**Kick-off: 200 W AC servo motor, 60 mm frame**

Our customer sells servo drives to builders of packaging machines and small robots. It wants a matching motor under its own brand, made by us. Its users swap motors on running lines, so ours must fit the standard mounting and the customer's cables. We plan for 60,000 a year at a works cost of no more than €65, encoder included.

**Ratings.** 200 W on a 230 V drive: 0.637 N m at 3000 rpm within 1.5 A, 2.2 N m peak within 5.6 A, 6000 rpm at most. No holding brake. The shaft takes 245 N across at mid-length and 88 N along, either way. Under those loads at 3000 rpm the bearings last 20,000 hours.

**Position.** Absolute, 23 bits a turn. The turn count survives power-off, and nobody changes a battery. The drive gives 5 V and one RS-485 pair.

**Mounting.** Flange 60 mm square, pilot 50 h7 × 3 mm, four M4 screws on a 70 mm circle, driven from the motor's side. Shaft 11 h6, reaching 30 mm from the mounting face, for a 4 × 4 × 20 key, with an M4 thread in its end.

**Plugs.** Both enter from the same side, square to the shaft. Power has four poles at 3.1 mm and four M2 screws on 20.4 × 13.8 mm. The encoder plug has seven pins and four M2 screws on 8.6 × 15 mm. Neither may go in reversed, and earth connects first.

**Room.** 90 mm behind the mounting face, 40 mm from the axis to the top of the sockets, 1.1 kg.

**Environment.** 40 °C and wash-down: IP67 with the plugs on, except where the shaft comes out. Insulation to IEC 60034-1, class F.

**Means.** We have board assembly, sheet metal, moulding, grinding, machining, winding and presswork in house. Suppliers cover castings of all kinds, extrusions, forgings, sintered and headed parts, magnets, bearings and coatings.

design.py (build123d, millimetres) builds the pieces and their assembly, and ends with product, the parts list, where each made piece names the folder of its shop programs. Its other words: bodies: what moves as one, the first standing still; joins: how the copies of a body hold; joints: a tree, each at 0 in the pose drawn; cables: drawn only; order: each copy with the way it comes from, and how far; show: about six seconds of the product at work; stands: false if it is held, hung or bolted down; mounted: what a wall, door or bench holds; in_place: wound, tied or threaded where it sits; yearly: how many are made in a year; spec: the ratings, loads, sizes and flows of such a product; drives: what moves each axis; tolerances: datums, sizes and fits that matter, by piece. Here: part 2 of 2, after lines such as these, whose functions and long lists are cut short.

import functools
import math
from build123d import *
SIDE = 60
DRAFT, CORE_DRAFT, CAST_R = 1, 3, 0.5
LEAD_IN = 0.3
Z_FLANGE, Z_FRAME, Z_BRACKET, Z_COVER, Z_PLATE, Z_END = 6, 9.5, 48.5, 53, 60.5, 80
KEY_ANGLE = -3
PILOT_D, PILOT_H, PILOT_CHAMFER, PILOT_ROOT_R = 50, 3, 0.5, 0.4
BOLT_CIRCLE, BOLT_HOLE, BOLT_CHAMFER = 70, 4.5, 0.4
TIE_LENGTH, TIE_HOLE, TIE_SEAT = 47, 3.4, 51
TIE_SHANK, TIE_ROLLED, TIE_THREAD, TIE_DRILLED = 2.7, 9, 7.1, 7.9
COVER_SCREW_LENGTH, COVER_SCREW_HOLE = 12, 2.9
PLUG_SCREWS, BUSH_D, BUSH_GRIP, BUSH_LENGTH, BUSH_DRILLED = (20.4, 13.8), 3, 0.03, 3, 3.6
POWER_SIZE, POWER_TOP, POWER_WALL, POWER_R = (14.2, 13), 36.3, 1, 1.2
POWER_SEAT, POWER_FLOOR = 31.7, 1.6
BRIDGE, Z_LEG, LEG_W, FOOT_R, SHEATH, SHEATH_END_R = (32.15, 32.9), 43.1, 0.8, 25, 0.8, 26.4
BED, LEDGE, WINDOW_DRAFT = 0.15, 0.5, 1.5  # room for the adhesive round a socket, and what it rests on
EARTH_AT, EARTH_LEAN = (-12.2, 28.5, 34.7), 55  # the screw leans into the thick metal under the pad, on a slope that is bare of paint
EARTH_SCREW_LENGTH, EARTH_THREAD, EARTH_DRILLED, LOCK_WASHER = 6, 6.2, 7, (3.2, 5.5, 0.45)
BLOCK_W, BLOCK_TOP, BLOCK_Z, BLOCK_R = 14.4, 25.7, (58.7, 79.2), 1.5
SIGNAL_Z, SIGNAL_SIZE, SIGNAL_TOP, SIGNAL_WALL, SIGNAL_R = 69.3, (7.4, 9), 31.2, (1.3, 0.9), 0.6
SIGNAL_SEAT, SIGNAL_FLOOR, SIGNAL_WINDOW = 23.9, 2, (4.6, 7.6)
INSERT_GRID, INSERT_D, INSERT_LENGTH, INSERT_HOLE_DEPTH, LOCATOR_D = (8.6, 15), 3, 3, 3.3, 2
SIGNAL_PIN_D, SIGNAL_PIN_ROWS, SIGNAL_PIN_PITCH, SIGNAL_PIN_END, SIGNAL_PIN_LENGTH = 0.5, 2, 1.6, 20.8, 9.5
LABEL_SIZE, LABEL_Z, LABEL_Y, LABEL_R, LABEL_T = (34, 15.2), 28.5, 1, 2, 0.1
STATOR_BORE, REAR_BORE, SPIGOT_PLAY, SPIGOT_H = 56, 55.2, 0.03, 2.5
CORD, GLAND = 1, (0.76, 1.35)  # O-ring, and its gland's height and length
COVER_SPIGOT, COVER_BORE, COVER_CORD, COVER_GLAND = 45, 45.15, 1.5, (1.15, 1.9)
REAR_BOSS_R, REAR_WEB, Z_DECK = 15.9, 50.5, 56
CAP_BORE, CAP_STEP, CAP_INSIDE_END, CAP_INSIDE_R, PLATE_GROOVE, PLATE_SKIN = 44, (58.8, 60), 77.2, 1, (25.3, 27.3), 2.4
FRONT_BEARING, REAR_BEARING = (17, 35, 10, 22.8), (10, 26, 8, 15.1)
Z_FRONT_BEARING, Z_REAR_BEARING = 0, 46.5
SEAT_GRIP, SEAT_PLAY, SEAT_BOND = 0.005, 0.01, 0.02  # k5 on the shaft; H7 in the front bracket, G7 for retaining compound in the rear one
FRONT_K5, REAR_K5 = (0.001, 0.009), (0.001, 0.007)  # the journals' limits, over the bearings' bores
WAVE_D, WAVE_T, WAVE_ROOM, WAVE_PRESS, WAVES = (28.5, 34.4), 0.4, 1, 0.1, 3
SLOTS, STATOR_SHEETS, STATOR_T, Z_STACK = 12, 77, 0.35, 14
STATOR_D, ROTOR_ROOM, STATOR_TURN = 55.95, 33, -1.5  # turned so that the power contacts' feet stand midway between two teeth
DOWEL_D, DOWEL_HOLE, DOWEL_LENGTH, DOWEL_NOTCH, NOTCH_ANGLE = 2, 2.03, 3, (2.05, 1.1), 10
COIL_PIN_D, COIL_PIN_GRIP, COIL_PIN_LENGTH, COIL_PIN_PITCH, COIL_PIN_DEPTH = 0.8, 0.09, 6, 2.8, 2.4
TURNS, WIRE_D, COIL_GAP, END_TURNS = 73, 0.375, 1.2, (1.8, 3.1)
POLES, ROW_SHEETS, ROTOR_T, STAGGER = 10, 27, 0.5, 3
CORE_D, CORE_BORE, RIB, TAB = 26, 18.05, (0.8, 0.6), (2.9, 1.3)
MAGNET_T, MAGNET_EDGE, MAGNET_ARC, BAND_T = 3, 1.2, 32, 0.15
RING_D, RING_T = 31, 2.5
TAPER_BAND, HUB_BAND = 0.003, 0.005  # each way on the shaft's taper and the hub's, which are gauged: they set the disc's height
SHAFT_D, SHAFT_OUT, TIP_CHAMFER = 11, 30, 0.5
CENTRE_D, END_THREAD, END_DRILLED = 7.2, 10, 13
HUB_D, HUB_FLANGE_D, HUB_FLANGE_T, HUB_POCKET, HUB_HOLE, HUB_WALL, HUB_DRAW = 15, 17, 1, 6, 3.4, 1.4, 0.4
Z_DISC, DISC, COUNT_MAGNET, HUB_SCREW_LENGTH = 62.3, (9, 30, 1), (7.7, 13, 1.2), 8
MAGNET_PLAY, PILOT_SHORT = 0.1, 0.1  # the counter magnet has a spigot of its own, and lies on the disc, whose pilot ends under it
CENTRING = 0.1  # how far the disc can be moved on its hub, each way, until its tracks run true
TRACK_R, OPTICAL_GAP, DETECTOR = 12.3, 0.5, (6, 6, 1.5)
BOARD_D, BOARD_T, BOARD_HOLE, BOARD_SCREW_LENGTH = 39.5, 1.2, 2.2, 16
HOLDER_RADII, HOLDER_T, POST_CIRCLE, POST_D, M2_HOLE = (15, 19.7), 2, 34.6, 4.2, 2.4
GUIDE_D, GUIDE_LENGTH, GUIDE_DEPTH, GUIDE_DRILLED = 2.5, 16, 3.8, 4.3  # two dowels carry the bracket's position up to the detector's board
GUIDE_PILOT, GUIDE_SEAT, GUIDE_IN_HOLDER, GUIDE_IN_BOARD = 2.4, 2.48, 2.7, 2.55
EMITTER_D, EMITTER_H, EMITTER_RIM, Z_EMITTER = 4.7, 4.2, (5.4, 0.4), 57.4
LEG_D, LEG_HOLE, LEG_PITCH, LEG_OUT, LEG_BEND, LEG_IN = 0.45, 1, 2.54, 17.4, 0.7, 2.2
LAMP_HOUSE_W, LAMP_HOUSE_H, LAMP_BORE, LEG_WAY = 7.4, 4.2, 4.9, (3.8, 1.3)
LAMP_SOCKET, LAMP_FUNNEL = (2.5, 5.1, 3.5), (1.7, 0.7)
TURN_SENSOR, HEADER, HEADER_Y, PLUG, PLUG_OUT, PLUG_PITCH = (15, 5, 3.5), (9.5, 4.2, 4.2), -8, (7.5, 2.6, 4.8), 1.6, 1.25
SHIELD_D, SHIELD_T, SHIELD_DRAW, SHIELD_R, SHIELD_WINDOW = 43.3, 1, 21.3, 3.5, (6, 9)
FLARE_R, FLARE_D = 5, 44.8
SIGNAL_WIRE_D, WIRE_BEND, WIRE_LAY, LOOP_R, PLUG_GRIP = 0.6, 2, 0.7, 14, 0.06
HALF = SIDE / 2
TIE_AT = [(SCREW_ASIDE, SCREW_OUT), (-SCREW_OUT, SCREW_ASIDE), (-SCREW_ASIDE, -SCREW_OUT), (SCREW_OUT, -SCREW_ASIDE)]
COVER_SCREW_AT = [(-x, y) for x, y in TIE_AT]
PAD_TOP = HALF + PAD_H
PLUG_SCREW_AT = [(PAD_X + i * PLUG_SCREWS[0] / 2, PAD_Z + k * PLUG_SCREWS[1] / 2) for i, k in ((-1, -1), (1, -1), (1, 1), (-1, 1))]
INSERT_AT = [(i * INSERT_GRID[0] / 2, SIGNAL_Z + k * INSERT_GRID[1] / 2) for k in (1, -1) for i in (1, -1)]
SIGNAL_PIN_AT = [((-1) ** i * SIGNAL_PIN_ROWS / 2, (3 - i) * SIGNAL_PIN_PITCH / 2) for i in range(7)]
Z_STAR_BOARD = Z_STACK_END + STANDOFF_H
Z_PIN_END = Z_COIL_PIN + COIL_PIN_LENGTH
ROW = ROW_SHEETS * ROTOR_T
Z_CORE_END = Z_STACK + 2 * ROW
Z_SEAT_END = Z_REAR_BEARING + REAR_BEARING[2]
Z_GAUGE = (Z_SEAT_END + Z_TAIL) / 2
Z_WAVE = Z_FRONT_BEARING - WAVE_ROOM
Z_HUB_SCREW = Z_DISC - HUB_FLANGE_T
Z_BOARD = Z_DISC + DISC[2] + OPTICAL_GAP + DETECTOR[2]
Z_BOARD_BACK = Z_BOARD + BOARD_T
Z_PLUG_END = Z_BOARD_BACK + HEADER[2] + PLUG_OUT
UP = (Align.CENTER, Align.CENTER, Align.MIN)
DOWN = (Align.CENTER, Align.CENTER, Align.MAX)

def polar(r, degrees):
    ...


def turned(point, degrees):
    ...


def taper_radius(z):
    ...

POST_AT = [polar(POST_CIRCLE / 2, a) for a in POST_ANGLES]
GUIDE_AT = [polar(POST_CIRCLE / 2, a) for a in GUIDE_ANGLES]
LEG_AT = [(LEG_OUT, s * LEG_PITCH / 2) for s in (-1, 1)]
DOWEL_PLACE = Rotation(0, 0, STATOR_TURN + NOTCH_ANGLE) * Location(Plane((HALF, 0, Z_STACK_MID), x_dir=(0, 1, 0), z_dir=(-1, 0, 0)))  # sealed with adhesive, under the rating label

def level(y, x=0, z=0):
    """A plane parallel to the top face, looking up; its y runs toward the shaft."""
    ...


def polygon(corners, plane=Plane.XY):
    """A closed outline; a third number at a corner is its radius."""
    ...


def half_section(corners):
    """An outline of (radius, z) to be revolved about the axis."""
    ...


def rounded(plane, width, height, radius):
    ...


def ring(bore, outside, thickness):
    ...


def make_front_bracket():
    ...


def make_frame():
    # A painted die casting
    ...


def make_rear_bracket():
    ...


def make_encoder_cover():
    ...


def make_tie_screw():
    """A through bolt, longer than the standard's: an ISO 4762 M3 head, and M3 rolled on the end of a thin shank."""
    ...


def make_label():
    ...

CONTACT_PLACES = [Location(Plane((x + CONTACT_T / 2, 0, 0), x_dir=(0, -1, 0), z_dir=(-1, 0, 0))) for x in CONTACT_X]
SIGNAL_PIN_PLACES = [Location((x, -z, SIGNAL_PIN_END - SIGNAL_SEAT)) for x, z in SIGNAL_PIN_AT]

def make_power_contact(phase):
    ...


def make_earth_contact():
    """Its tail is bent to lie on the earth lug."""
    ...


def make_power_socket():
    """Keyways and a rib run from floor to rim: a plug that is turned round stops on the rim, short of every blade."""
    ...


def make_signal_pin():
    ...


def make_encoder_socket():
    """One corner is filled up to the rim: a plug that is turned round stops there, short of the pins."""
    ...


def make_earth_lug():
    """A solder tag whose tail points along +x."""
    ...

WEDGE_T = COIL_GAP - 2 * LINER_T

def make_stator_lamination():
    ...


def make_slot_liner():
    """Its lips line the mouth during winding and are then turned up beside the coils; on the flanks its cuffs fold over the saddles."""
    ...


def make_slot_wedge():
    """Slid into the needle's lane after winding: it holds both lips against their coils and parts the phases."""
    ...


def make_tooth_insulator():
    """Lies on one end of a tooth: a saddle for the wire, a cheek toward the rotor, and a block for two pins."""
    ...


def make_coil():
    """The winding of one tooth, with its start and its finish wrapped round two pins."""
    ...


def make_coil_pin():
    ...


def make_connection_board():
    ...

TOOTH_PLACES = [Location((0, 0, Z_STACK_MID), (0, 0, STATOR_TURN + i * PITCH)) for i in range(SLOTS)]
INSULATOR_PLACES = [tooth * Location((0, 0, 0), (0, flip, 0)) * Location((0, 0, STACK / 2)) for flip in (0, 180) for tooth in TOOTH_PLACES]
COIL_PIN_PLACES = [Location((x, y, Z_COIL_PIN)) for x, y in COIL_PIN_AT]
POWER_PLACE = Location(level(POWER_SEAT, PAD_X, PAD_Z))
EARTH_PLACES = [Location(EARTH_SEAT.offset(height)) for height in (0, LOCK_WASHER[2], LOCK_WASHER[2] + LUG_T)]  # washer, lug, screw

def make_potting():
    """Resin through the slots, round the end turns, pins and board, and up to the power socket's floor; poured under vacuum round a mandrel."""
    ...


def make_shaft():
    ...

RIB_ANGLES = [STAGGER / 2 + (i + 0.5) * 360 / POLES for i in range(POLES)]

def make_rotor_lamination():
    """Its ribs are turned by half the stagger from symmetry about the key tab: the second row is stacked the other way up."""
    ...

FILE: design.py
def make_magnet():
    """Magnetised after bonding, north and south in turn."""
    inner, edge, sides = CORE_D / 2, CORE_D / 2 + MAGNET_EDGE, (90 - MAGNET_ARC / 2, 90 + MAGNET_ARC / 2)
    with BuildPart() as part:
        with BuildSketch():
            with BuildLine():
                ThreePointArc(polar(inner, sides[0]), (0, inner), polar(inner, sides[1]))
                ThreePointArc(polar(edge, sides[0]), (0, inner + MAGNET_T), polar(edge, sides[1]))
                for side in sides:
                    Line(polar(inner, side), polar(edge, side))
            make_face()
        extrude(amount=ROW, dir=(0, 0, 1))
    return part.part


def make_rotor_band():
    return ring(CORE_D + 2 * MAGNET_T, CORE_D + 2 * MAGNET_T + 2 * BAND_T, 2 * ROW)


def make_balance_ring():
    with BuildPart() as part:
        add(ring(CORE_BORE, RING_D, RING_T))
        chamfer(part.edges().filter_by(GeomType.CIRCLE), LEAD_IN)
    return part.part


# ---------------------------------------------------------------- bearings
def make_inner_ring(size):
    return ring(size[0], size[3], size[2])


def make_outer_ring(size):
    with BuildPart() as part:
        add(ring(size[3] + 0.4, size[1], size[2]))
        chamfer(part.edges().filter_by(GeomType.CIRCLE).group_by(SortBy.RADIUS)[-1], LEAD_IN)
    return part.part


def make_wave_washer():
    swing, steps = (WAVE_ROOM - WAVE_T) / 2 + WAVE_PRESS, 12 * WAVES
    with BuildPart() as part:
        with BuildLine() as rims:
            for d in WAVE_D:
                Spline(*[(*polar(d / 2, 360 * i / steps), (WAVE_ROOM - WAVE_T) / 2 + swing * math.cos(2 * math.pi * WAVES * i / steps)) for i in range(steps)], periodic=True)
        add(Solid.extrude(Face.make_surface_from_curves(*rims.edges()), (0, 0, WAVE_T)))
    return part.part


# ---------------------------------------------------------------- encoder
HUB_NOSE, HUB_FLOOR, HUB_END, HUB_PILOT = Z_SEAT_END + HUB_DRAW, Z_HUB_SCREW - HUB_WALL, Z_DISC + DISC[2] + COUNT_MAGNET[2], DISC[0] - 2 * CENTRING
HUB_STEP, HUB_SPIGOT = Z_DISC + DISC[2] - PILOT_SHORT, COUNT_MAGNET[0] - MAGNET_PLAY
HUB_OUTSIDE = [(HUB_D / 2 - LEAD_IN, HUB_NOSE), (HUB_D / 2, HUB_NOSE + LEAD_IN), (HUB_D / 2, Z_HUB_SCREW), (HUB_FLANGE_D / 2, Z_HUB_SCREW), (HUB_FLANGE_D / 2, Z_DISC),
               (HUB_PILOT / 2, Z_DISC), (HUB_PILOT / 2, HUB_STEP - LEAD_IN), (HUB_PILOT / 2 - LEAD_IN, HUB_STEP),
               (HUB_SPIGOT / 2, HUB_STEP), (HUB_SPIGOT / 2, HUB_END - LEAD_IN), (HUB_SPIGOT / 2 - LEAD_IN, HUB_END)]
HUB_INSIDE = [(taper_radius(HUB_NOSE) + LEAD_IN, HUB_NOSE), (taper_radius(HUB_NOSE + LEAD_IN), HUB_NOSE + LEAD_IN), (taper_radius(HUB_FLOOR), HUB_FLOOR), (HUB_HOLE / 2, HUB_FLOOR),
              (HUB_HOLE / 2, Z_HUB_SCREW), (HUB_POCKET / 2, Z_HUB_SCREW), (HUB_POCKET / 2, HUB_END)]


def make_encoder_hub():
    """The centre screw draws it onto the shaft's taper, which leaves no play; its steel is not magnetic."""
    with BuildPart() as part:
        revolve(half_section(HUB_OUTSIDE + HUB_INSIDE[::-1]), Axis.Z)
    return part.part


def make_encoder_holder():
    """A ring with three posts for the board and a house for the emitter; z = 0 lies on the rear bracket."""
    height, seat = Z_BOARD - Z_DECK, Z_EMITTER + EMITTER_RIM[1] - Z_DECK
    with BuildPart() as part:
        add(ring(2 * HOLDER_RADII[0], 2 * HOLDER_RADII[1], HOLDER_T))
        with BuildSketch():
            with Locations(*POST_AT):
                Circle(POST_D / 2)
        extrude(amount=height, taper=DRAFT)
        near, far = TRACK_R - LAMP_HOUSE_W / 2, HOLDER_RADII[1] - 0.5
        extrude(polygon([(near, -LAMP_HOUSE_W / 2, 3.5), (far, -LAMP_HOUSE_W / 2, 1), (far, LAMP_HOUSE_W / 2, 1), (near, LAMP_HOUSE_W / 2, 3.5)]), LAMP_HOUSE_H, taper=DRAFT)
        with Locations(*GUIDE_AT):
            Cylinder(GUIDE_IN_HOLDER / 2, HOLDER_T, align=UP, mode=Mode.SUBTRACT)
        with Locations(*POST_AT):
            Cone(M2_HOLE / 2 + 0.05, M2_HOLE / 2 - 0.1, height, align=UP, mode=Mode.SUBTRACT)
        with Locations((TRACK_R, 0)):
            Cylinder(LAMP_BORE / 2, LAMP_HOUSE_H, align=UP, mode=Mode.SUBTRACT)
            Cylinder(EMITTER_RIM[0] / 2 + 0.1, seat, align=UP, mode=Mode.SUBTRACT)
            Box(LEG_OUT - TRACK_R + 0.8, *LEG_WAY, align=(Align.MIN, Align.CENTER, Align.MIN), mode=Mode.SUBTRACT)
        with Locations(*LEG_AT):
            Cylinder(LEG_HOLE / 2, LAMP_HOUSE_H, align=UP, mode=Mode.SUBTRACT)
    return part.part


def make_emitter():
    """A TO-46 can with a lens; its two legs are formed to reach the socket under the board."""
    low, out, top = Z_DECK + LEG_BEND - Z_EMITTER, LEG_OUT - TRACK_R, Z_BOARD - LAMP_SOCKET[2] + LEG_IN - Z_EMITTER
    with BuildPart() as part:
        Cylinder(EMITTER_D / 2, EMITTER_H, align=UP)
        fillet(part.edges().sort_by(Axis.Z)[-1], 1.2)
        Cylinder(EMITTER_RIM[0] / 2, EMITTER_RIM[1], align=UP)
        for y in (LEG_PITCH / 2, -LEG_PITCH / 2):
            with BuildLine() as leg:
                FilletPolyline((0, y, 0.1), (0, y, low), (out, y, low), (out, y, top), radius=0.5)
            with BuildSketch(Plane.XY.offset(0.1)):
                with Locations((0, y)):
                    Circle(LEG_D / 2)
            sweep(path=leg.line)
    return part.part


def make_encoder_board():
    with BuildPart() as part:
        Cylinder(BOARD_D / 2, BOARD_T, align=UP)
        with Locations(*POST_AT):
            Hole(BOARD_HOLE / 2)
        with Locations(*GUIDE_AT):
            Hole(GUIDE_IN_BOARD / 2)
    return part.part


def make_lamp_socket():
    """It hangs under z = 0; two funnels lead the emitter's legs into its spring contacts."""
    bore = (LEG_D - PLUG_GRIP) / 2
    with BuildPart() as part:
        Box(*LAMP_SOCKET, align=DOWN)
        with Locations(*[(0, y, -LAMP_SOCKET[2]) for _, y in LEG_AT]):
            Cone(LAMP_FUNNEL[0] / 2, bore, LAMP_FUNNEL[1], align=UP, mode=Mode.SUBTRACT)
            Cylinder(bore, LEG_IN + 0.6, align=UP, mode=Mode.SUBTRACT)
    return part.part


def make_detector():
    """The sensor chip under its slit mask; it hangs under z = 0."""
    with BuildPart() as part:
        Box(DETECTOR[0], DETECTOR[1], DETECTOR[2] - 0.4, align=DOWN)
        Box(DETECTOR[0] - 1.6, DETECTOR[1] - 1.6, DETECTOR[2], align=DOWN)
    return part.part


def make_turn_sensor():
    """A Wiegand wire in its pick-up coil, between two solder feet."""
    length, width, height = TURN_SENSOR
    with BuildPart() as part:
        with GridLocations(length - 2.5, 0, 2, 1):
            Box(2.5, width, height, align=UP)
        with Locations((0, 0, height / 2)):
            Cylinder(height / 2 - 0.2, length - 1, rotation=(0, 90, 0))
    return part.part


def make_header():
    """Its mouth looks rearward."""
    with BuildPart() as part:
        Box(*HEADER, align=UP)
        with Locations((0, 0, HEADER[2] + PLUG_OUT)):
            add(make_plug(-PLUG_GRIP), mode=Mode.SUBTRACT)
    return part.part


def make_plug(wider=0):
    """Its wires leave at z = 0."""
    with BuildPart() as part:
        Box(PLUG[0] + wider, *PLUG[1:], align=DOWN)
        with Locations((0, -PLUG[1] / 2)):
            Box(2.4, 0.6, PLUG[2], align=DOWN)  # the key
    return part.part


def shield_cup():
    """The drawn cup, with its floor on z = 0 and its mouth toward -z. Its flange is trimmed within the die's radius, which leaves a funnel for the board."""
    r, t, flange = SHIELD_D / 2, SHIELD_T, -SHIELD_DRAW
    with BuildPart() as part:
        revolve(half_section([(0, 0), (r, 0, SHIELD_R), (r, flange, FLARE_R), (HALF, flange), (HALF, flange - t), (r - t, flange - t, FLARE_R + t), (r - t, -t, SHIELD_R - t), (0, -t)]), Axis.Z)
        Cylinder(FLARE_D / 2, SHIELD_DRAW + t, align=DOWN, mode=Mode.INTERSECT)
    return part.part


def make_shield():
    with BuildPart() as part:
        add(shield_cup())
        extrude(rounded(level(0, 0, SIGNAL_Z - CAP_INSIDE_END), *SHIELD_WINDOW, 1), SHIELD_D, mode=Mode.SUBTRACT)
    return part.part


# ---------------------------------------------------------------- standard parts
CAP_SCREWS = {2: (3.8, 2, 1.5), 2.5: (4.5, 2.5, 2), 3: (5.5, 3, 2.5)}  # ISO 4762: head, its height, key


def make_cap_screw(d, length):
    head, height, key = CAP_SCREWS[d]
    with BuildPart() as part:
        Cylinder(head / 2, height, align=UP)
        chamfer(part.edges().sort_by(Axis.Z)[-1], height / 12)
        Cylinder(d / 2, length, align=DOWN)
        chamfer(part.edges().sort_by(Axis.Z)[0], d * 0.12)
        with BuildSketch(Plane.XY.offset(height)):
            RegularPolygon(key / 2, 6, major_radius=False)
        extrude(amount=-height * 0.55, mode=Mode.SUBTRACT)
    return part.part


def make_earth_screw():
    """ISO 7380 M3."""
    tip = -EARTH_SCREW_LENGTH
    with BuildPart() as part:
        revolve(half_section([(0, tip), (1.15, tip), (1.5, tip + 0.35), (1.5, 0), (2.85, 0), (2.85, 0.3), (2.2, 1.3, 2), (1.2, 1.65), (0, 1.65)]), Axis.Z)
        with BuildSketch(Plane.XY.offset(1.65)):
            RegularPolygon(1, 6, major_radius=False)
        extrude(amount=-1.05, mode=Mode.SUBTRACT)
    return part.part


def make_lock_washer():
    """Safety washer S3, serrated on both faces and pressed flat. It is no wider than the lug, and so keeps out of the stator's seat."""
    with BuildPart() as part:
        add(ring(*LOCK_WASHER))
        with Locations((0, 0, 0), (0, 0, LOCK_WASHER[2])):
            with PolarLocations(LOCK_WASHER[1] / 2, 9):
                Box(1.2, 0.2, 0.2, mode=Mode.SUBTRACT)
    return part.part


def make_insert(d, length):
    """A threaded bush for M2."""
    with BuildPart() as part:
        Cylinder(d / 2, length, align=DOWN)
        CounterSinkHole(1, 1.25, length, 90)
    return part.part


def make_dowel(d, length):
    with BuildPart() as part:
        Cylinder(d / 2, length, align=UP)
        chamfer(part.edges().filter_by(GeomType.CIRCLE), 0.2)
    return part.part


def make_o_ring(bore, cord):
    with BuildPart() as part:
        Torus((bore + cord) / 2, cord / 2)
    return part.part


# ---------------------------------------------------------------- assembly: the motor lies on a flat, shaft toward -x
MOTOR = Location(Plane((0, 0, HALF), x_dir=(0, 1, 0), z_dir=(1, 0, 0)))
ROTOR = MOTOR * Location((0, 0, 0), (0, 0, KEY_ANGLE))
POWER = MOTOR * POWER_PLACE
SIGNAL = MOTOR * Location(level(SIGNAL_SEAT, 0, SIGNAL_Z))
ROWS = [ROTOR * Location((0, 0, Z_STACK)), ROTOR * Location((0, 0, Z_CORE_END), (0, 180, 0))]
# The approval label, and the rating label opposite
LABEL_PLACES = [Location(Plane((side * HALF, LABEL_Y, LABEL_Z), x_dir=(0, 0, 1), z_dir=(side, 0, 0))) for side in (-1, 1)]
NOTCH_TO_DOWEL = Location((0, 0, 0), (0, 0, 90 + STATOR_TURN))


def at(z, x=0, y=0):
    return MOTOR * Location((x, y, z))


if __name__ == "__main__":
    stator_lamination, rotor_lamination, magnet, balance_ring = make_stator_lamination(), make_rotor_lamination(), make_magnet(), make_balance_ring()
    tie_screw, cover_screw, insert = make_tie_screw(), make_cap_screw(2.5, COVER_SCREW_LENGTH), make_insert(INSERT_D, INSERT_LENGTH)
    bush, label = make_insert(BUSH_D + BUSH_GRIP, BUSH_LENGTH), make_label()
    guide, board_screw = make_dowel(GUIDE_D, GUIDE_LENGTH), make_cap_screw(2, BOARD_SCREW_LENGTH)
    assembly = Compound(children=[
        MOTOR * make_front_bracket(),  # Front bracket-1
        MOTOR * make_frame(),  # Frame-1
        MOTOR * make_rear_bracket(),  # Rear bracket-1
        MOTOR * make_encoder_cover(),  # Encoder cover-1
        *[at(TIE_SEAT, x, y) * tie_screw for x, y in TIE_AT],  # Tie screw
        *[at(Z_PLATE, x, y) * cover_screw for x, y in COVER_SCREW_AT],  # Cover screw
        at(Z_FRAME + GLAND[1] / 2) * make_o_ring(STATOR_BORE, CORD),  # Front O-ring-1
        at(Z_BRACKET - GLAND[1] / 2) * make_o_ring(round(REAR_BORE), CORD),  # Rear O-ring-1
        at(Z_COVER + COVER_GLAND[1] / 2) * make_o_ring(COVER_SPIGOT, COVER_CORD),  # Cover O-ring-1
        *[MOTOR * place * label for place in LABEL_PLACES],  # Label
        *[at(Z_STACK + i * STATOR_T) * NOTCH_TO_DOWEL * stator_lamination for i in range(STATOR_SHEETS)],  # Stator lamination
        *[MOTOR * place * make_slot_liner() for place in TOOTH_PLACES],  # Slot liner
        *[MOTOR * place * make_tooth_insulator() for place in INSULATOR_PLACES],  # Tooth insulator
        *[MOTOR * place * make_coil() for place in TOOTH_PLACES],  # Coil
        *[MOTOR * place * make_slot_wedge() for place in TOOTH_PLACES],  # Slot wedge
        *[MOTOR * place * make_coil_pin() for place in COIL_PIN_PLACES],  # Coil pin
        at(Z_STAR_BOARD) * make_connection_board(),  # Connection board-1
        MOTOR * make_potting(),  # Potting-1
        MOTOR * DOWEL_PLACE * make_dowel(DOWEL_D, DOWEL_LENGTH),  # Stator dowel-1
        *[MOTOR * Location(level(PAD_TOP, x, z)) * bush for x, z in PLUG_SCREW_AT],  # Plug bush
        POWER * make_power_socket(),  # Power socket-1
        POWER * CONTACT_PLACES[0] * make_power_contact(0),  # Power contact U-1
        POWER * CONTACT_PLACES[1] * make_power_contact(1),  # Power contact V-1
        POWER * CONTACT_PLACES[2] * make_power_contact(2),  # Power contact W-1
        POWER * CONTACT_PLACES[3] * make_earth_contact(),  # Earth contact-1
        MOTOR * EARTH_PLACES[0] * make_lock_washer(),  # Lock washer-1
        MOTOR * EARTH_PLACES[1] * make_earth_lug(),  # Earth lug-1
        MOTOR * EARTH_PLACES[2] * make_earth_screw(),  # Earth screw-1
        ROTOR * make_shaft(),  # Shaft-1
        *[ROTOR * Location((0, 0, z)) * balance_ring for z in (Z_STACK - RING_T, Z_CORE_END)],  # Balance ring
        *[row * Location((0, 0, i * ROTOR_T)) * rotor_lamination for row, way in zip(ROWS, (1, -1)) for i in range(ROW_SHEETS)[::way]],  # Rotor lamination
        *[row * Location((0, 0, 0), (0, 0, a - 180 / POLES)) * magnet for row in ROWS for a in RIB_ANGLES],  # Magnet
        ROWS[0] * make_rotor_band(),  # Rotor band-1
        at(Z_FRONT_BEARING) * make_inner_ring(FRONT_BEARING),  # Front bearing inner-1

        at(Z_FRONT_BEARING) * make_outer_ring(FRONT_BEARING),  # Front bearing outer-1
        at(Z_REAR_BEARING) * make_inner_ring(REAR_BEARING),  # Rear bearing inner-1
        at(Z_REAR_BEARING) * make_outer_ring(REAR_BEARING),  # Rear bearing outer-1
        at(Z_WAVE) * make_wave_washer(),  # Wave washer-1
        ROTOR * make_encoder_hub(),  # Encoder hub-1
        at(Z_DISC) * ring(*DISC),  # Code disc-1
        at(Z_DISC + DISC[2]) * ring(*COUNT_MAGNET),  # Counter magnet-1
        at(Z_HUB_SCREW) * make_cap_screw(3, HUB_SCREW_LENGTH),  # Hub screw-1
        *[at(Z_DECK - GUIDE_DEPTH, x, y) * guide for x, y in GUIDE_AT],  # Encoder dowel
        at(Z_DECK) * make_encoder_holder(),  # Encoder holder-1
        at(Z_EMITTER, TRACK_R) * make_emitter(),  # Emitter-1
        at(Z_BOARD) * make_encoder_board(),  # Encoder board-1
        at(Z_BOARD, TRACK_R) * make_detector(),  # Detector-1
        at(Z_BOARD, LEG_OUT) * make_lamp_socket(),  # Lamp socket-1
        at(Z_BOARD_BACK) * make_turn_sensor(),  # Turn sensor-1
        at(Z_BOARD_BACK, 0, HEADER_Y) * make_header(),  # Lead header-1
        at(Z_PLUG_END, 0, HEADER_Y) * make_plug(),  # Lead plug-1
        *[at(Z_BOARD_BACK, x, y) * board_screw for x, y in POST_AT],  # Board screw
        at(CAP_INSIDE_END) * make_shield(),  # Shield-1
        SIGNAL * make_encoder_socket(),  # Encoder socket-1
        *[SIGNAL * place * make_signal_pin() for place in SIGNAL_PIN_PLACES],  # Signal pin
        *[MOTOR * Location(level(BLOCK_TOP, x, z)) * insert for x, z in INSERT_AT],  # Insert
    ])


# ---------------------------------------------------------------- product
def point(x, y, z):
    """From the motor's coordinates to the product's."""
    return [round(z, 3), round(x, 3), round(y + HALF, 3)]


def copies(name, count, first=1):
    return [f"{name}-{i}" for i in range(first, first + count)]


def put(names, way, travel=30, **more):
    return {"put": names if isinstance(names, list) else [names], "from": way, "travel": travel, **more}


def made(folder, material, finish, **more):
    return {"folder": folder, "material": material, "finish": finish, **more}


def bought(name, material, finish, grams, **more):
    return {"bought": name, "material": material, "finish": finish, "grams": grams, **more}


def journal(bearing, z, limits):
    """The band of a bearing's seat, about its size as drawn."""
    return {"at": [(bearing[0] + SEAT_GRIP) / 2, 0, z + bearing[2] / 2], "size": [round(limit - SEAT_GRIP, 3) for limit in limits]}


FRONT, REAR, TOP, BOTTOM, NEAR, FAR = [-1, 0, 0], [1, 0, 0], [0, 0, 1], [0, 0, -1], [0, -1, 0], [0, 1, 0]
STATOR_STACK, ROTOR_STACK = copies("Stator lamination", STATOR_SHEETS), copies("Rotor lamination", 2 * ROW_SHEETS)
COILS, COIL_PINS, LINERS, MAGNETS = copies("Coil", SLOTS), copies("Coil pin", 2 * SLOTS), copies("Slot liner", SLOTS), copies("Magnet", 2 * POLES)
REAR_INSULATORS, FRONT_INSULATORS = copies("Tooth insulator", SLOTS), copies("Tooth insulator", SLOTS, SLOTS + 1)
CONTACTS = [*(f"Power contact {phase}-1" for phase in "UVW"), "Earth contact-1"]
SIGNAL_PINS, INSERTS = copies("Signal pin", len(SIGNAL_PIN_AT)), copies("Insert", len(INSERT_AT))
BUSHES, WEDGES, GUIDES = copies("Plug bush", len(PLUG_SCREW_AT)), copies("Slot wedge", SLOTS), copies("Encoder dowel", len(GUIDE_AT))
EARTH_WAY = [0, *(round(v, 4) for v in polar(1, 90 - EARTH_LEAN))]
SOCKET_PATH = [[0, 0, round(PAD_TOP - POWER_SEAT + BED, 2)], [round(Z_LEG + BED - Z_PIN_END, 2), 0, 0], [0, 0, 15]]  # its feet hook in under the pad


def signal_wire(place, pin, colour):
    """From the plug once round inside the cap to a pin of the encoder socket: 100 mm, so that the cover can lie beside the motor."""
    x, side, z, end = place * PLUG_PITCH, place * WIRE_LAY, Z_PLUG_END + WIRE_BEND, SIGNAL_Z + pin[1]
    r, half = LOOP_R + side, LOOP_R / 2
    way = [(x, HEADER_Y, Z_PLUG_END, REAR), (x, HEADER_Y + WIRE_BEND, z, TOP), (side, 0, z, TOP), (-half, half + side, z, NEAR), (-r, 0, z, BOTTOM), (0, -r, z, FAR), (r, 0, z, TOP),
           (half, half + side, (z + end) / 2, NEAR), (side, LOOP_R, end, TOP), (pin[0], SIGNAL_PIN_END, end, TOP)]
    return {"d": SIGNAL_WIRE_D, "finish": colour, "through": [["stator", point(*spot), heading] for *spot, heading in way]}


product = {
    "name": "AC servo motor, 200 W, 60 mm flange",
    "yearly": 60000,
    "pieces": {
        "Front bracket": made("front_bracket", "aluminium A380", "aluminium",
                              threads=[{"male": False, "d": 3, "pitch": 0.5, "from": [x, y, Z_FRAME], "to": [x, y, Z_FRAME - TIE_THREAD]} for x, y in TIE_AT]),
        "Frame": made("frame", "aluminium A380", "black paint"),
        "Rear bracket": made("rear_bracket", "aluminium A380", "aluminium"),
        "Encoder cover": made("encoder_cover", "PBT-GF30 V0", "black plastic"),
        "Label": made("label", "PET", "#e4e6ea plastic"),
        "Stator lamination": made("stator_lamination", "electrical steel M270-35A", "steel"),
        "Tooth insulator": made("tooth_insulator", "PPS-GF40", "#d9cfb4 plastic"),
        "Connection board": made("connection_board", "FR4", "green plastic"),
        "Power socket": made("power_socket", "PBT-GF30 V0", "black plastic"),
        **{f"Power contact {phase}": made(f"power_contact_{phase.lower()}", "brass C260", "gold") for phase in "UVW"},
        "Earth contact": made("earth_contact", "brass C260", "gold"),
        "Shaft": made("shaft", "steel C45", "steel", threads=[{"male": False, "d": 4, "pitch": 0.7, "from": [0, 0, -SHAFT_OUT], "to": [0, 0, END_THREAD - SHAFT_OUT]}]),
        "Rotor lamination": made("rotor_lamination", "electrical steel M400-50A", "steel"),
        "Balance ring": made("balance_ring", "brass C360", "brass"),
        "Encoder hub": made("encoder_hub", "stainless steel 303", "stainless steel"),
        "Encoder holder": made("encoder_holder", "PPS-GF40", "black plastic"),
        "Encoder board": made("encoder_board", "FR4", "green plastic"),
        "Shield": made("shield", "steel DC01", "zinc steel"),
        "Encoder socket": made("encoder_socket", "PBT-GF30 V0", "black plastic"),
        "Tie screw": made("tie_screw", "bolt steel 23MnB4", "blackened steel", threads=[{"male": True, "d": 3, "pitch": 0.5, "from": [0, 0, TIE_ROLLED - TIE_LENGTH], "to": [0, 0, -TIE_LENGTH]}]),
        "Cover screw": {"bought": f"ISO4762 M2.5x{COVER_SCREW_LENGTH}", "finish": "blackened steel"},
        "Board screw": {"bought": f"ISO4762 M2x{BOARD_SCREW_LENGTH}"},
        "Hub screw": {"bought": f"ISO4762 M3x{HUB_SCREW_LENGTH}"},
        "Earth screw": {"bought": f"ISO7380 M3x{EARTH_SCREW_LENGTH}"},
        "Encoder dowel": {"bought": f"ISO2338 {GUIDE_D}x{GUIDE_LENGTH}"},
        "Stator dowel": {"bought": f"ISO2338 {DOWEL_D}x{DOWEL_LENGTH}"},
        "Insert": {"bought": f"INSERT M2x{INSERT_LENGTH}"},
        "Plug bush": bought("knurled press-in threaded bush M2 x 3", "stainless steel 303", "stainless steel", 0.09,
                            threads=[{"male": False, "d": 2, "pitch": 0.4, "from": [0, 0, 0], "to": [0, 0, -BUSH_LENGTH]}]),
        "Front O-ring": {"bought": f"ORING {STATOR_BORE}x{CORD}", "material": "rubber NBR"},
        "Rear O-ring": {"bought": f"ORING {round(REAR_BORE)}x{CORD}", "material": "rubber NBR"},
        "Cover O-ring": {"bought": f"ORING {COVER_SPIGOT}x{COVER_CORD}", "material": "rubber NBR"},
        # Both bearings are greased and sealed with non-contact lips (2RZ), which do not drag, and weigh 39 and 19 g
        "Front bearing inner": {"bought": "BEARING 6003", "grams": 11},
        "Front bearing outer": {"bought": "BEARING 6003", "grams": 28},
        "Rear bearing inner": {"bought": "BEARING 6000", "grams": 5},
        "Rear bearing outer": {"bought": "BEARING 6000", "grams": 14},
        "Wave washer": bought("wave spring washer for a 35 mm bearing, 0.4 thick, free height 2.0, 50 N at 1.0", "spring steel", "blackened steel", 0.9, flexible=True),
        "Slot liner": bought("formed slot liner, aramid paper 0.2, class H", "aramid paper", "#efe6c8 plastic", 0.2, flexible=True),
        "Slot wedge": bought(f"slot wedge strip, aramid board {WEDGE_T:.1f}, class H", "aramid paper", "#efe6c8 plastic", 0.15),
        "Coil": bought(f"enamelled copper winding wire {WIRE_D}, grade 2, class F, {TURNS} turns", "copper", "copper", 5.5),
        "Coil pin": bought(f"tinned barbed terminal pin {COIL_PIN_D} x {COIL_PIN_LENGTH}", "brass C260", "zinc steel", 0.03),
        "Potting": bought("filled epoxy potting resin, class F", "epoxy", "#b08a4a plastic", 20),
        "Magnet": bought(f"NdFeB arc magnet N42SH, crowned, 7.7 x {MAGNET_T} x {ROW}", "NdFeB", "chrome", 1.95),
        "Rotor band": bought(f"glass banding tape {BAND_T}, resin impregnated", "glass fibre", "clear", 1),
        "Earth lug": bought("solder tag M3, tinned", "brass C260", "zinc steel", 0.1),
        "Lock washer": bought(f"serrated safety lock washer S3, {LOCK_WASHER[0]} x {LOCK_WASHER[1]} x {LOCK_WASHER[2]}", "spring steel", "zinc steel", 0.06),
        "Signal pin": bought(f"gold-plated contact pin {SIGNAL_PIN_D} x {SIGNAL_PIN_LENGTH}", "brass C260", "gold", 0.02),
        "Code disc": bought("chrome-on-glass code disc 30 x 9 x 1, absolute tracks", "glass", "clear", 1.6),
        "Counter magnet": bought(f"ring magnet N42SH {COUNT_MAGNET[1]} x {COUNT_MAGNET[0]} x {COUNT_MAGNET[2]}, magnetised across", "NdFeB", "chrome", 0.8),
        "Emitter": bought("red LED 660 nm 20 mA, TO-46 with lens, formed legs", "steel", "gold", 0.3),
        "Detector": bought("optical encoder sensor chip with slit mask, 23 bit, 3.3 V", "epoxy", "black plastic", 0.1),
        "Lamp socket": bought("socket strip, 2 ways, 2.54 pitch, surface mount", "PA6", "black plastic", 0.1),  # a reflow grade of nylon
        "Turn sensor": bought("Wiegand turn sensor, surface mount, 15 x 5", "copper", "copper", 0.6),
        "Lead header": bought("wire-to-board header, 5 ways, 1.25 pitch, top entry", "PA6", "white plastic", 0.2),  # a reflow grade of nylon
        "Lead plug": bought("keyed crimp plug, 5 ways, 1.25 pitch", "PA6", "white plastic", 0.1),
    },
    "bodies": {
        "stator": ["Front bracket-1"],
        "rotor": ["Shaft-1", *copies("Balance ring", 2), *ROTOR_STACK, *MAGNETS, "Rotor band-1", "Front bearing inner-1", "Rear bearing inner-1",
                  "Encoder hub-1", "Code disc-1", "Counter magnet-1", "Hub screw-1"],
    },
    "joints": [{"name": "shaft", "type": "hinge", "on": "stator", "moves": "rotor", "at": point(0, 0, 0), "axis": FRONT}],
    # Four coils a phase have 3.4 ohm and give 0.48 N m/A cold and 0.45 hot: at the shaft, 0.637 N m within 1.5 A and 2.2 N m within 5.6 A; 6000 rpm at most.
    "drives": [{"joint": "shaft", "by": ["Coil-1", "Magnet-1"], "rated": 0.637, "peak": 2.2, "speed": 36000, "brake": False}],
    "joins": [
        *[[a, b, "glue"] for stack in (STATOR_STACK, ROTOR_STACK) for a, b in zip(stack, stack[1:])],  # baked bonding varnish
        *[[sheet, "Frame-1", "glue"] for sheet in STATOR_STACK],
        ["Stator dowel-1", "Frame-1", "glue"],
        *[[copy, "Frame-1", "press"] for copy in BUSHES],
        *[[pin, REAR_INSULATORS[i // 2], "press"] for i, pin in enumerate(COIL_PINS)],
        *[[pin, COILS[i // 2], "solder"] for i, pin in enumerate(COIL_PINS)],
        *[[pin, "Connection board-1", "solder"] for pin in COIL_PINS + CONTACTS[:3]],
        ["Earth contact-1", "Earth lug-1", "solder"],
        *[["Potting-1", copy, "glue"] for copy in COILS + LINERS + WEDGES + REAR_INSULATORS + FRONT_INSULATORS + [STATOR_STACK[0], STATOR_STACK[-1], "Frame-1", "Power socket-1"]],
        *[[contact, "Power socket-1", "overmould"] for contact in CONTACTS],
        ["Power socket-1", "Frame-1", "glue"],
        *[[copy, "Frame-1", "glue"] for copy in copies("Label", 2)],
        *[[sheet, "Shaft-1", "glue"] for sheet in ROTOR_STACK],
        *[[copy, ROTOR_STACK[ROW_SHEETS // 2 + i // POLES * ROW_SHEETS], "glue"] for i, copy in enumerate(MAGNETS)],
        *[["Rotor band-1", copy, "glue"] for copy in MAGNETS],
        *[[copy, "Shaft-1", "glue"] for copy in copies("Balance ring", 2)],
        *[[copy, "Shaft-1", "press"] for copy in ("Front bearing inner-1", "Rear bearing inner-1")],
        ["Rear bearing outer-1", "Rear bracket-1", "glue"],  # the preload and inward thrust go to the shoulder; outward, 38 N are left for 600 mm2 of bond
        *[[copy, "Rear bracket-1", "press"] for copy in GUIDES],
        # Medium thread lock, which a key undoes
        *[[copy, nut, "glue"] for screw, count, nut in (("Hub screw", 1, "Shaft-1"), ("Tie screw", 4, "Front bracket-1"), ("Earth screw", 1, "Frame-1"),
                                                        ("Board screw", 3, "Rear bracket-1"), ("Cover screw", 4, "Rear bracket-1")) for copy in copies(screw, count)],
        ["Code disc-1", "Encoder hub-1", "glue"],
        ["Counter magnet-1", "Encoder hub-1", "glue"],
        ["Emitter-1", "Encoder holder-1", "glue"],
        *[[copy, "Encoder board-1", "solder"] for copy in ("Lamp socket-1", "Detector-1", "Turn sensor-1", "Lead header-1")],
        ["Emitter-1", "Lamp socket-1", "press"],  # spring contacts, which part as the board is lifted
        ["Lead plug-1", "Lead header-1", "press"],  # a friction lock, which pulls apart by hand
        ["Shield-1", "Encoder cover-1", "glue"],
        *[[pin, "Encoder socket-1", "overmould"] for pin in SIGNAL_PINS],
        ["Encoder socket-1", "Encoder cover-1", "glue"],
        *[[copy, "Encoder cover-1", "press"] for copy in INSERTS],  # knurled, and set hot
    ],
    # Supply, all from the separate drive, which also holds torque-off, the stop circuit and overload protection:
    #   motor    three phases switched from 230 V mains, 1.5 A rated, 5.6 A peak: power contacts U, V and W, their own feet (0.48 mm2), connection board, coils in star
    #   earth    earth contact (0.84 mm2), solder tag, serrated washer and M3 screw in the frame
    #   encoder  5 V, 0.1 A, and one RS-485 pair with its screen: signal pins 1 to 5, five wires, plug and header on the encoder board, TVS array on the pair
    #   3.3 V    from the board's regulator: controller, memory, line driver, detector and emitter
    #   unfed    each pulse of the turn sensor charges a capacitor, from which the counter reads its Hall latch and counts up or down
    "cables": [signal_wire(2 - i, SIGNAL_PIN_AT[pin], colour)
               for i, (pin, colour) in enumerate(((4, "red plastic"), (2, "black plastic"), (0, "blue plastic"), (1, "white plastic"), (3, "green plastic")))],
    "order": [
        put("Front bracket-1", REAR),
        put("Front O-ring-1", REAR),
        put("Wave washer-1", REAR),
        {"group": "rotor", "steps": [
            put("Shaft-1", REAR),
            put("Balance ring-1", REAR, 55),
            *[put(sheet, REAR, 55) for sheet in ROTOR_STACK],
            *[put(copy, [0, *turned((0, 1), KEY_ANGLE + way * (a - 180 / POLES))], 10)
              for copy, (way, a) in zip(MAGNETS, ((way, a) for way in (1, -1) for a in RIB_ANGLES))],
            {"put": ["Rotor band-1"], "in_place": "wound"},
            put("Balance ring-2", REAR),
            put(["Rear bearing inner-1", "Rear bearing outer-1"], REAR),
            put(["Front bearing inner-1", "Front bearing outer-1"], FRONT, 50),
        ]},
        put("@rotor", REAR, 50),
        {"group": "winding", "steps": [
            *[put(sheet, REAR, 10) for sheet in STATOR_STACK],
            put(REAR_INSULATORS, REAR, 10),
            put(FRONT_INSULATORS, FRONT, 10),
            put(LINERS, REAR, 40),  # with straight cuffs, which the first turns fold over the saddles
            put(COIL_PINS, REAR, 10),
            {"put": COILS, "in_place": "wound"},
            put(WEDGES, FRONT, 40),
        ]},
        {"group": "power socket", "steps": [put(CONTACTS, TOP, 15), put("Power socket-1", TOP, 15)]},  # moulded over them
        {"group": "stator", "steps": [
            put("Frame-1", REAR),
            put(BUSHES, TOP, 10),
            put("Lock washer-1", EARTH_WAY, 25),  # under the lug, so that its teeth cut the frame's oxide
            put("Earth lug-1", EARTH_WAY, 25),
            put("Earth screw-1", EARTH_WAY, 25),
            {"put": ["@power socket"], "path": SOCKET_PATH},  # the earth tail is soldered through the empty bore, and tested with 25 A
            put("@winding", FRONT, 50),
            put("Stator dowel-1", [0, *(round(v, 4) for v in polar(1, STATOR_TURN + NOTCH_ANGLE))], 10),
            put("Connection board-1", REAR, 15),  # over the coil pins and the three feet, which are all soldered from the open rear end
            {"put": ["Potting-1"], "in_place": "poured"},
        ]},
        put("@stator", REAR, 60),  # on a guide, against the magnets' pull
        {"group": "rear bracket", "steps": [put("Rear bracket-1", REAR), put(GUIDES, REAR, 10), put("Rear O-ring-1", FRONT, 10), put("Cover O-ring-1", REAR, 20)]},
        put("@rear bracket", REAR),  # the wave washer holds the rear bearing against its shoulder while the compound cures
        put(copies("Tie screw", 4), REAR, 60),
        {"group": "holder", "steps": [put("Encoder holder-1", REAR), put("Emitter-1", FRONT, 15)]},
        put("@holder", REAR),
        put("Encoder hub-1", REAR),
        put("Hub screw-1", REAR),  # tightened to 1 N m
        put("Code disc-1", REAR, 10),  # the shaft turns under a camera, and the disc is nudged to 0.003 mm (50 arc seconds) before UV light sets its adhesive
        put("Counter magnet-1", REAR, 10),
        {"group": "board", "steps": [put("Encoder board-1", REAR), put(["Detector-1", "Lamp socket-1"], FRONT, 10), put(["Turn sensor-1", "Lead header-1"], REAR, 10)]},
        put("@board", REAR),  # it is on both dowels before the emitter's legs meet their funnels
        put(copies("Board screw", 3), REAR),  # then the encoder is calibrated against a master and the windings
        put("Lead plug-1", REAR, 15),  # it hangs on the wires of the cover, which lies beside the motor
        {"group": "encoder socket", "steps": [put(SIGNAL_PINS, TOP, 15), put("Encoder socket-1", TOP, 15)]},  # moulded over them
        {"group": "cover", "steps": [put("Encoder cover-1", REAR), put(INSERTS, TOP, 10), put("Shield-1", FRONT), put("@encoder socket", TOP, 15)]},
        put("@cover", REAR),
        put(copies("Cover screw", 4), REAR),
        put("Label-1", NEAR, 10),
        put("Label-2", FAR, 10),
    ],
    "show": [
        {"move": {"shaft": 90}, "seconds": 0.8},
        {"move": {"shaft": 270}, "seconds": 1},
        {"move": {"shaft": -90}, "seconds": 1.4},
        {"move": {"shaft": 1440}, "seconds": 3, "steady": True},
    ],
    "tolerances": {
        "Shaft": {"features": [
            {"at": [SHAFT_D / 2, 0, -SHAFT_OUT / 2], "size": "h6"},
            journal(FRONT_BEARING, Z_FRONT_BEARING, FRONT_K5),
            journal(REAR_BEARING, Z_REAR_BEARING, REAR_K5),
            {"at": [taper_radius(Z_GAUGE), 0, Z_GAUGE], "size": [-TAPER_BAND, TAPER_BAND]},
        ]},
        "Encoder hub": {"features": [{"at": [taper_radius(Z_GAUGE), 0, Z_GAUGE], "size": [-HUB_BAND, HUB_BAND]}]},
        "Front bracket": {"features": [{"at": [PILOT_D / 2, 0, -PILOT_H / 2], "size": "h7"}]},
    },
    "stands": False,
    "mounted": ["Front bracket-1"],
    "spec": {
        "grams": 1000, "size": [SHAFT_OUT + Z_END, SIDE, HALF + POWER_TOP], "volts": 230, "watts": 200,
        "ip": 67,  # with both plugs on, and not where the shaft comes out
        "mates": [["Front bracket-1", f"PCD {BOLT_CIRCLE}"], ["Shaft-1", "M4"]],
        "loads": [
            {"on": "Shaft-1", "newtons": 245, "way": BOTTOM, "at": point(0, 0, -SHAFT_OUT / 2)},
            {"on": "Shaft-1", "newtons": 88, "way": REAR, "at": point(0, 0, -SHAFT_OUT)},
            {"joint": "shaft", "newton_metres": 2.2},
        ],
    },
}
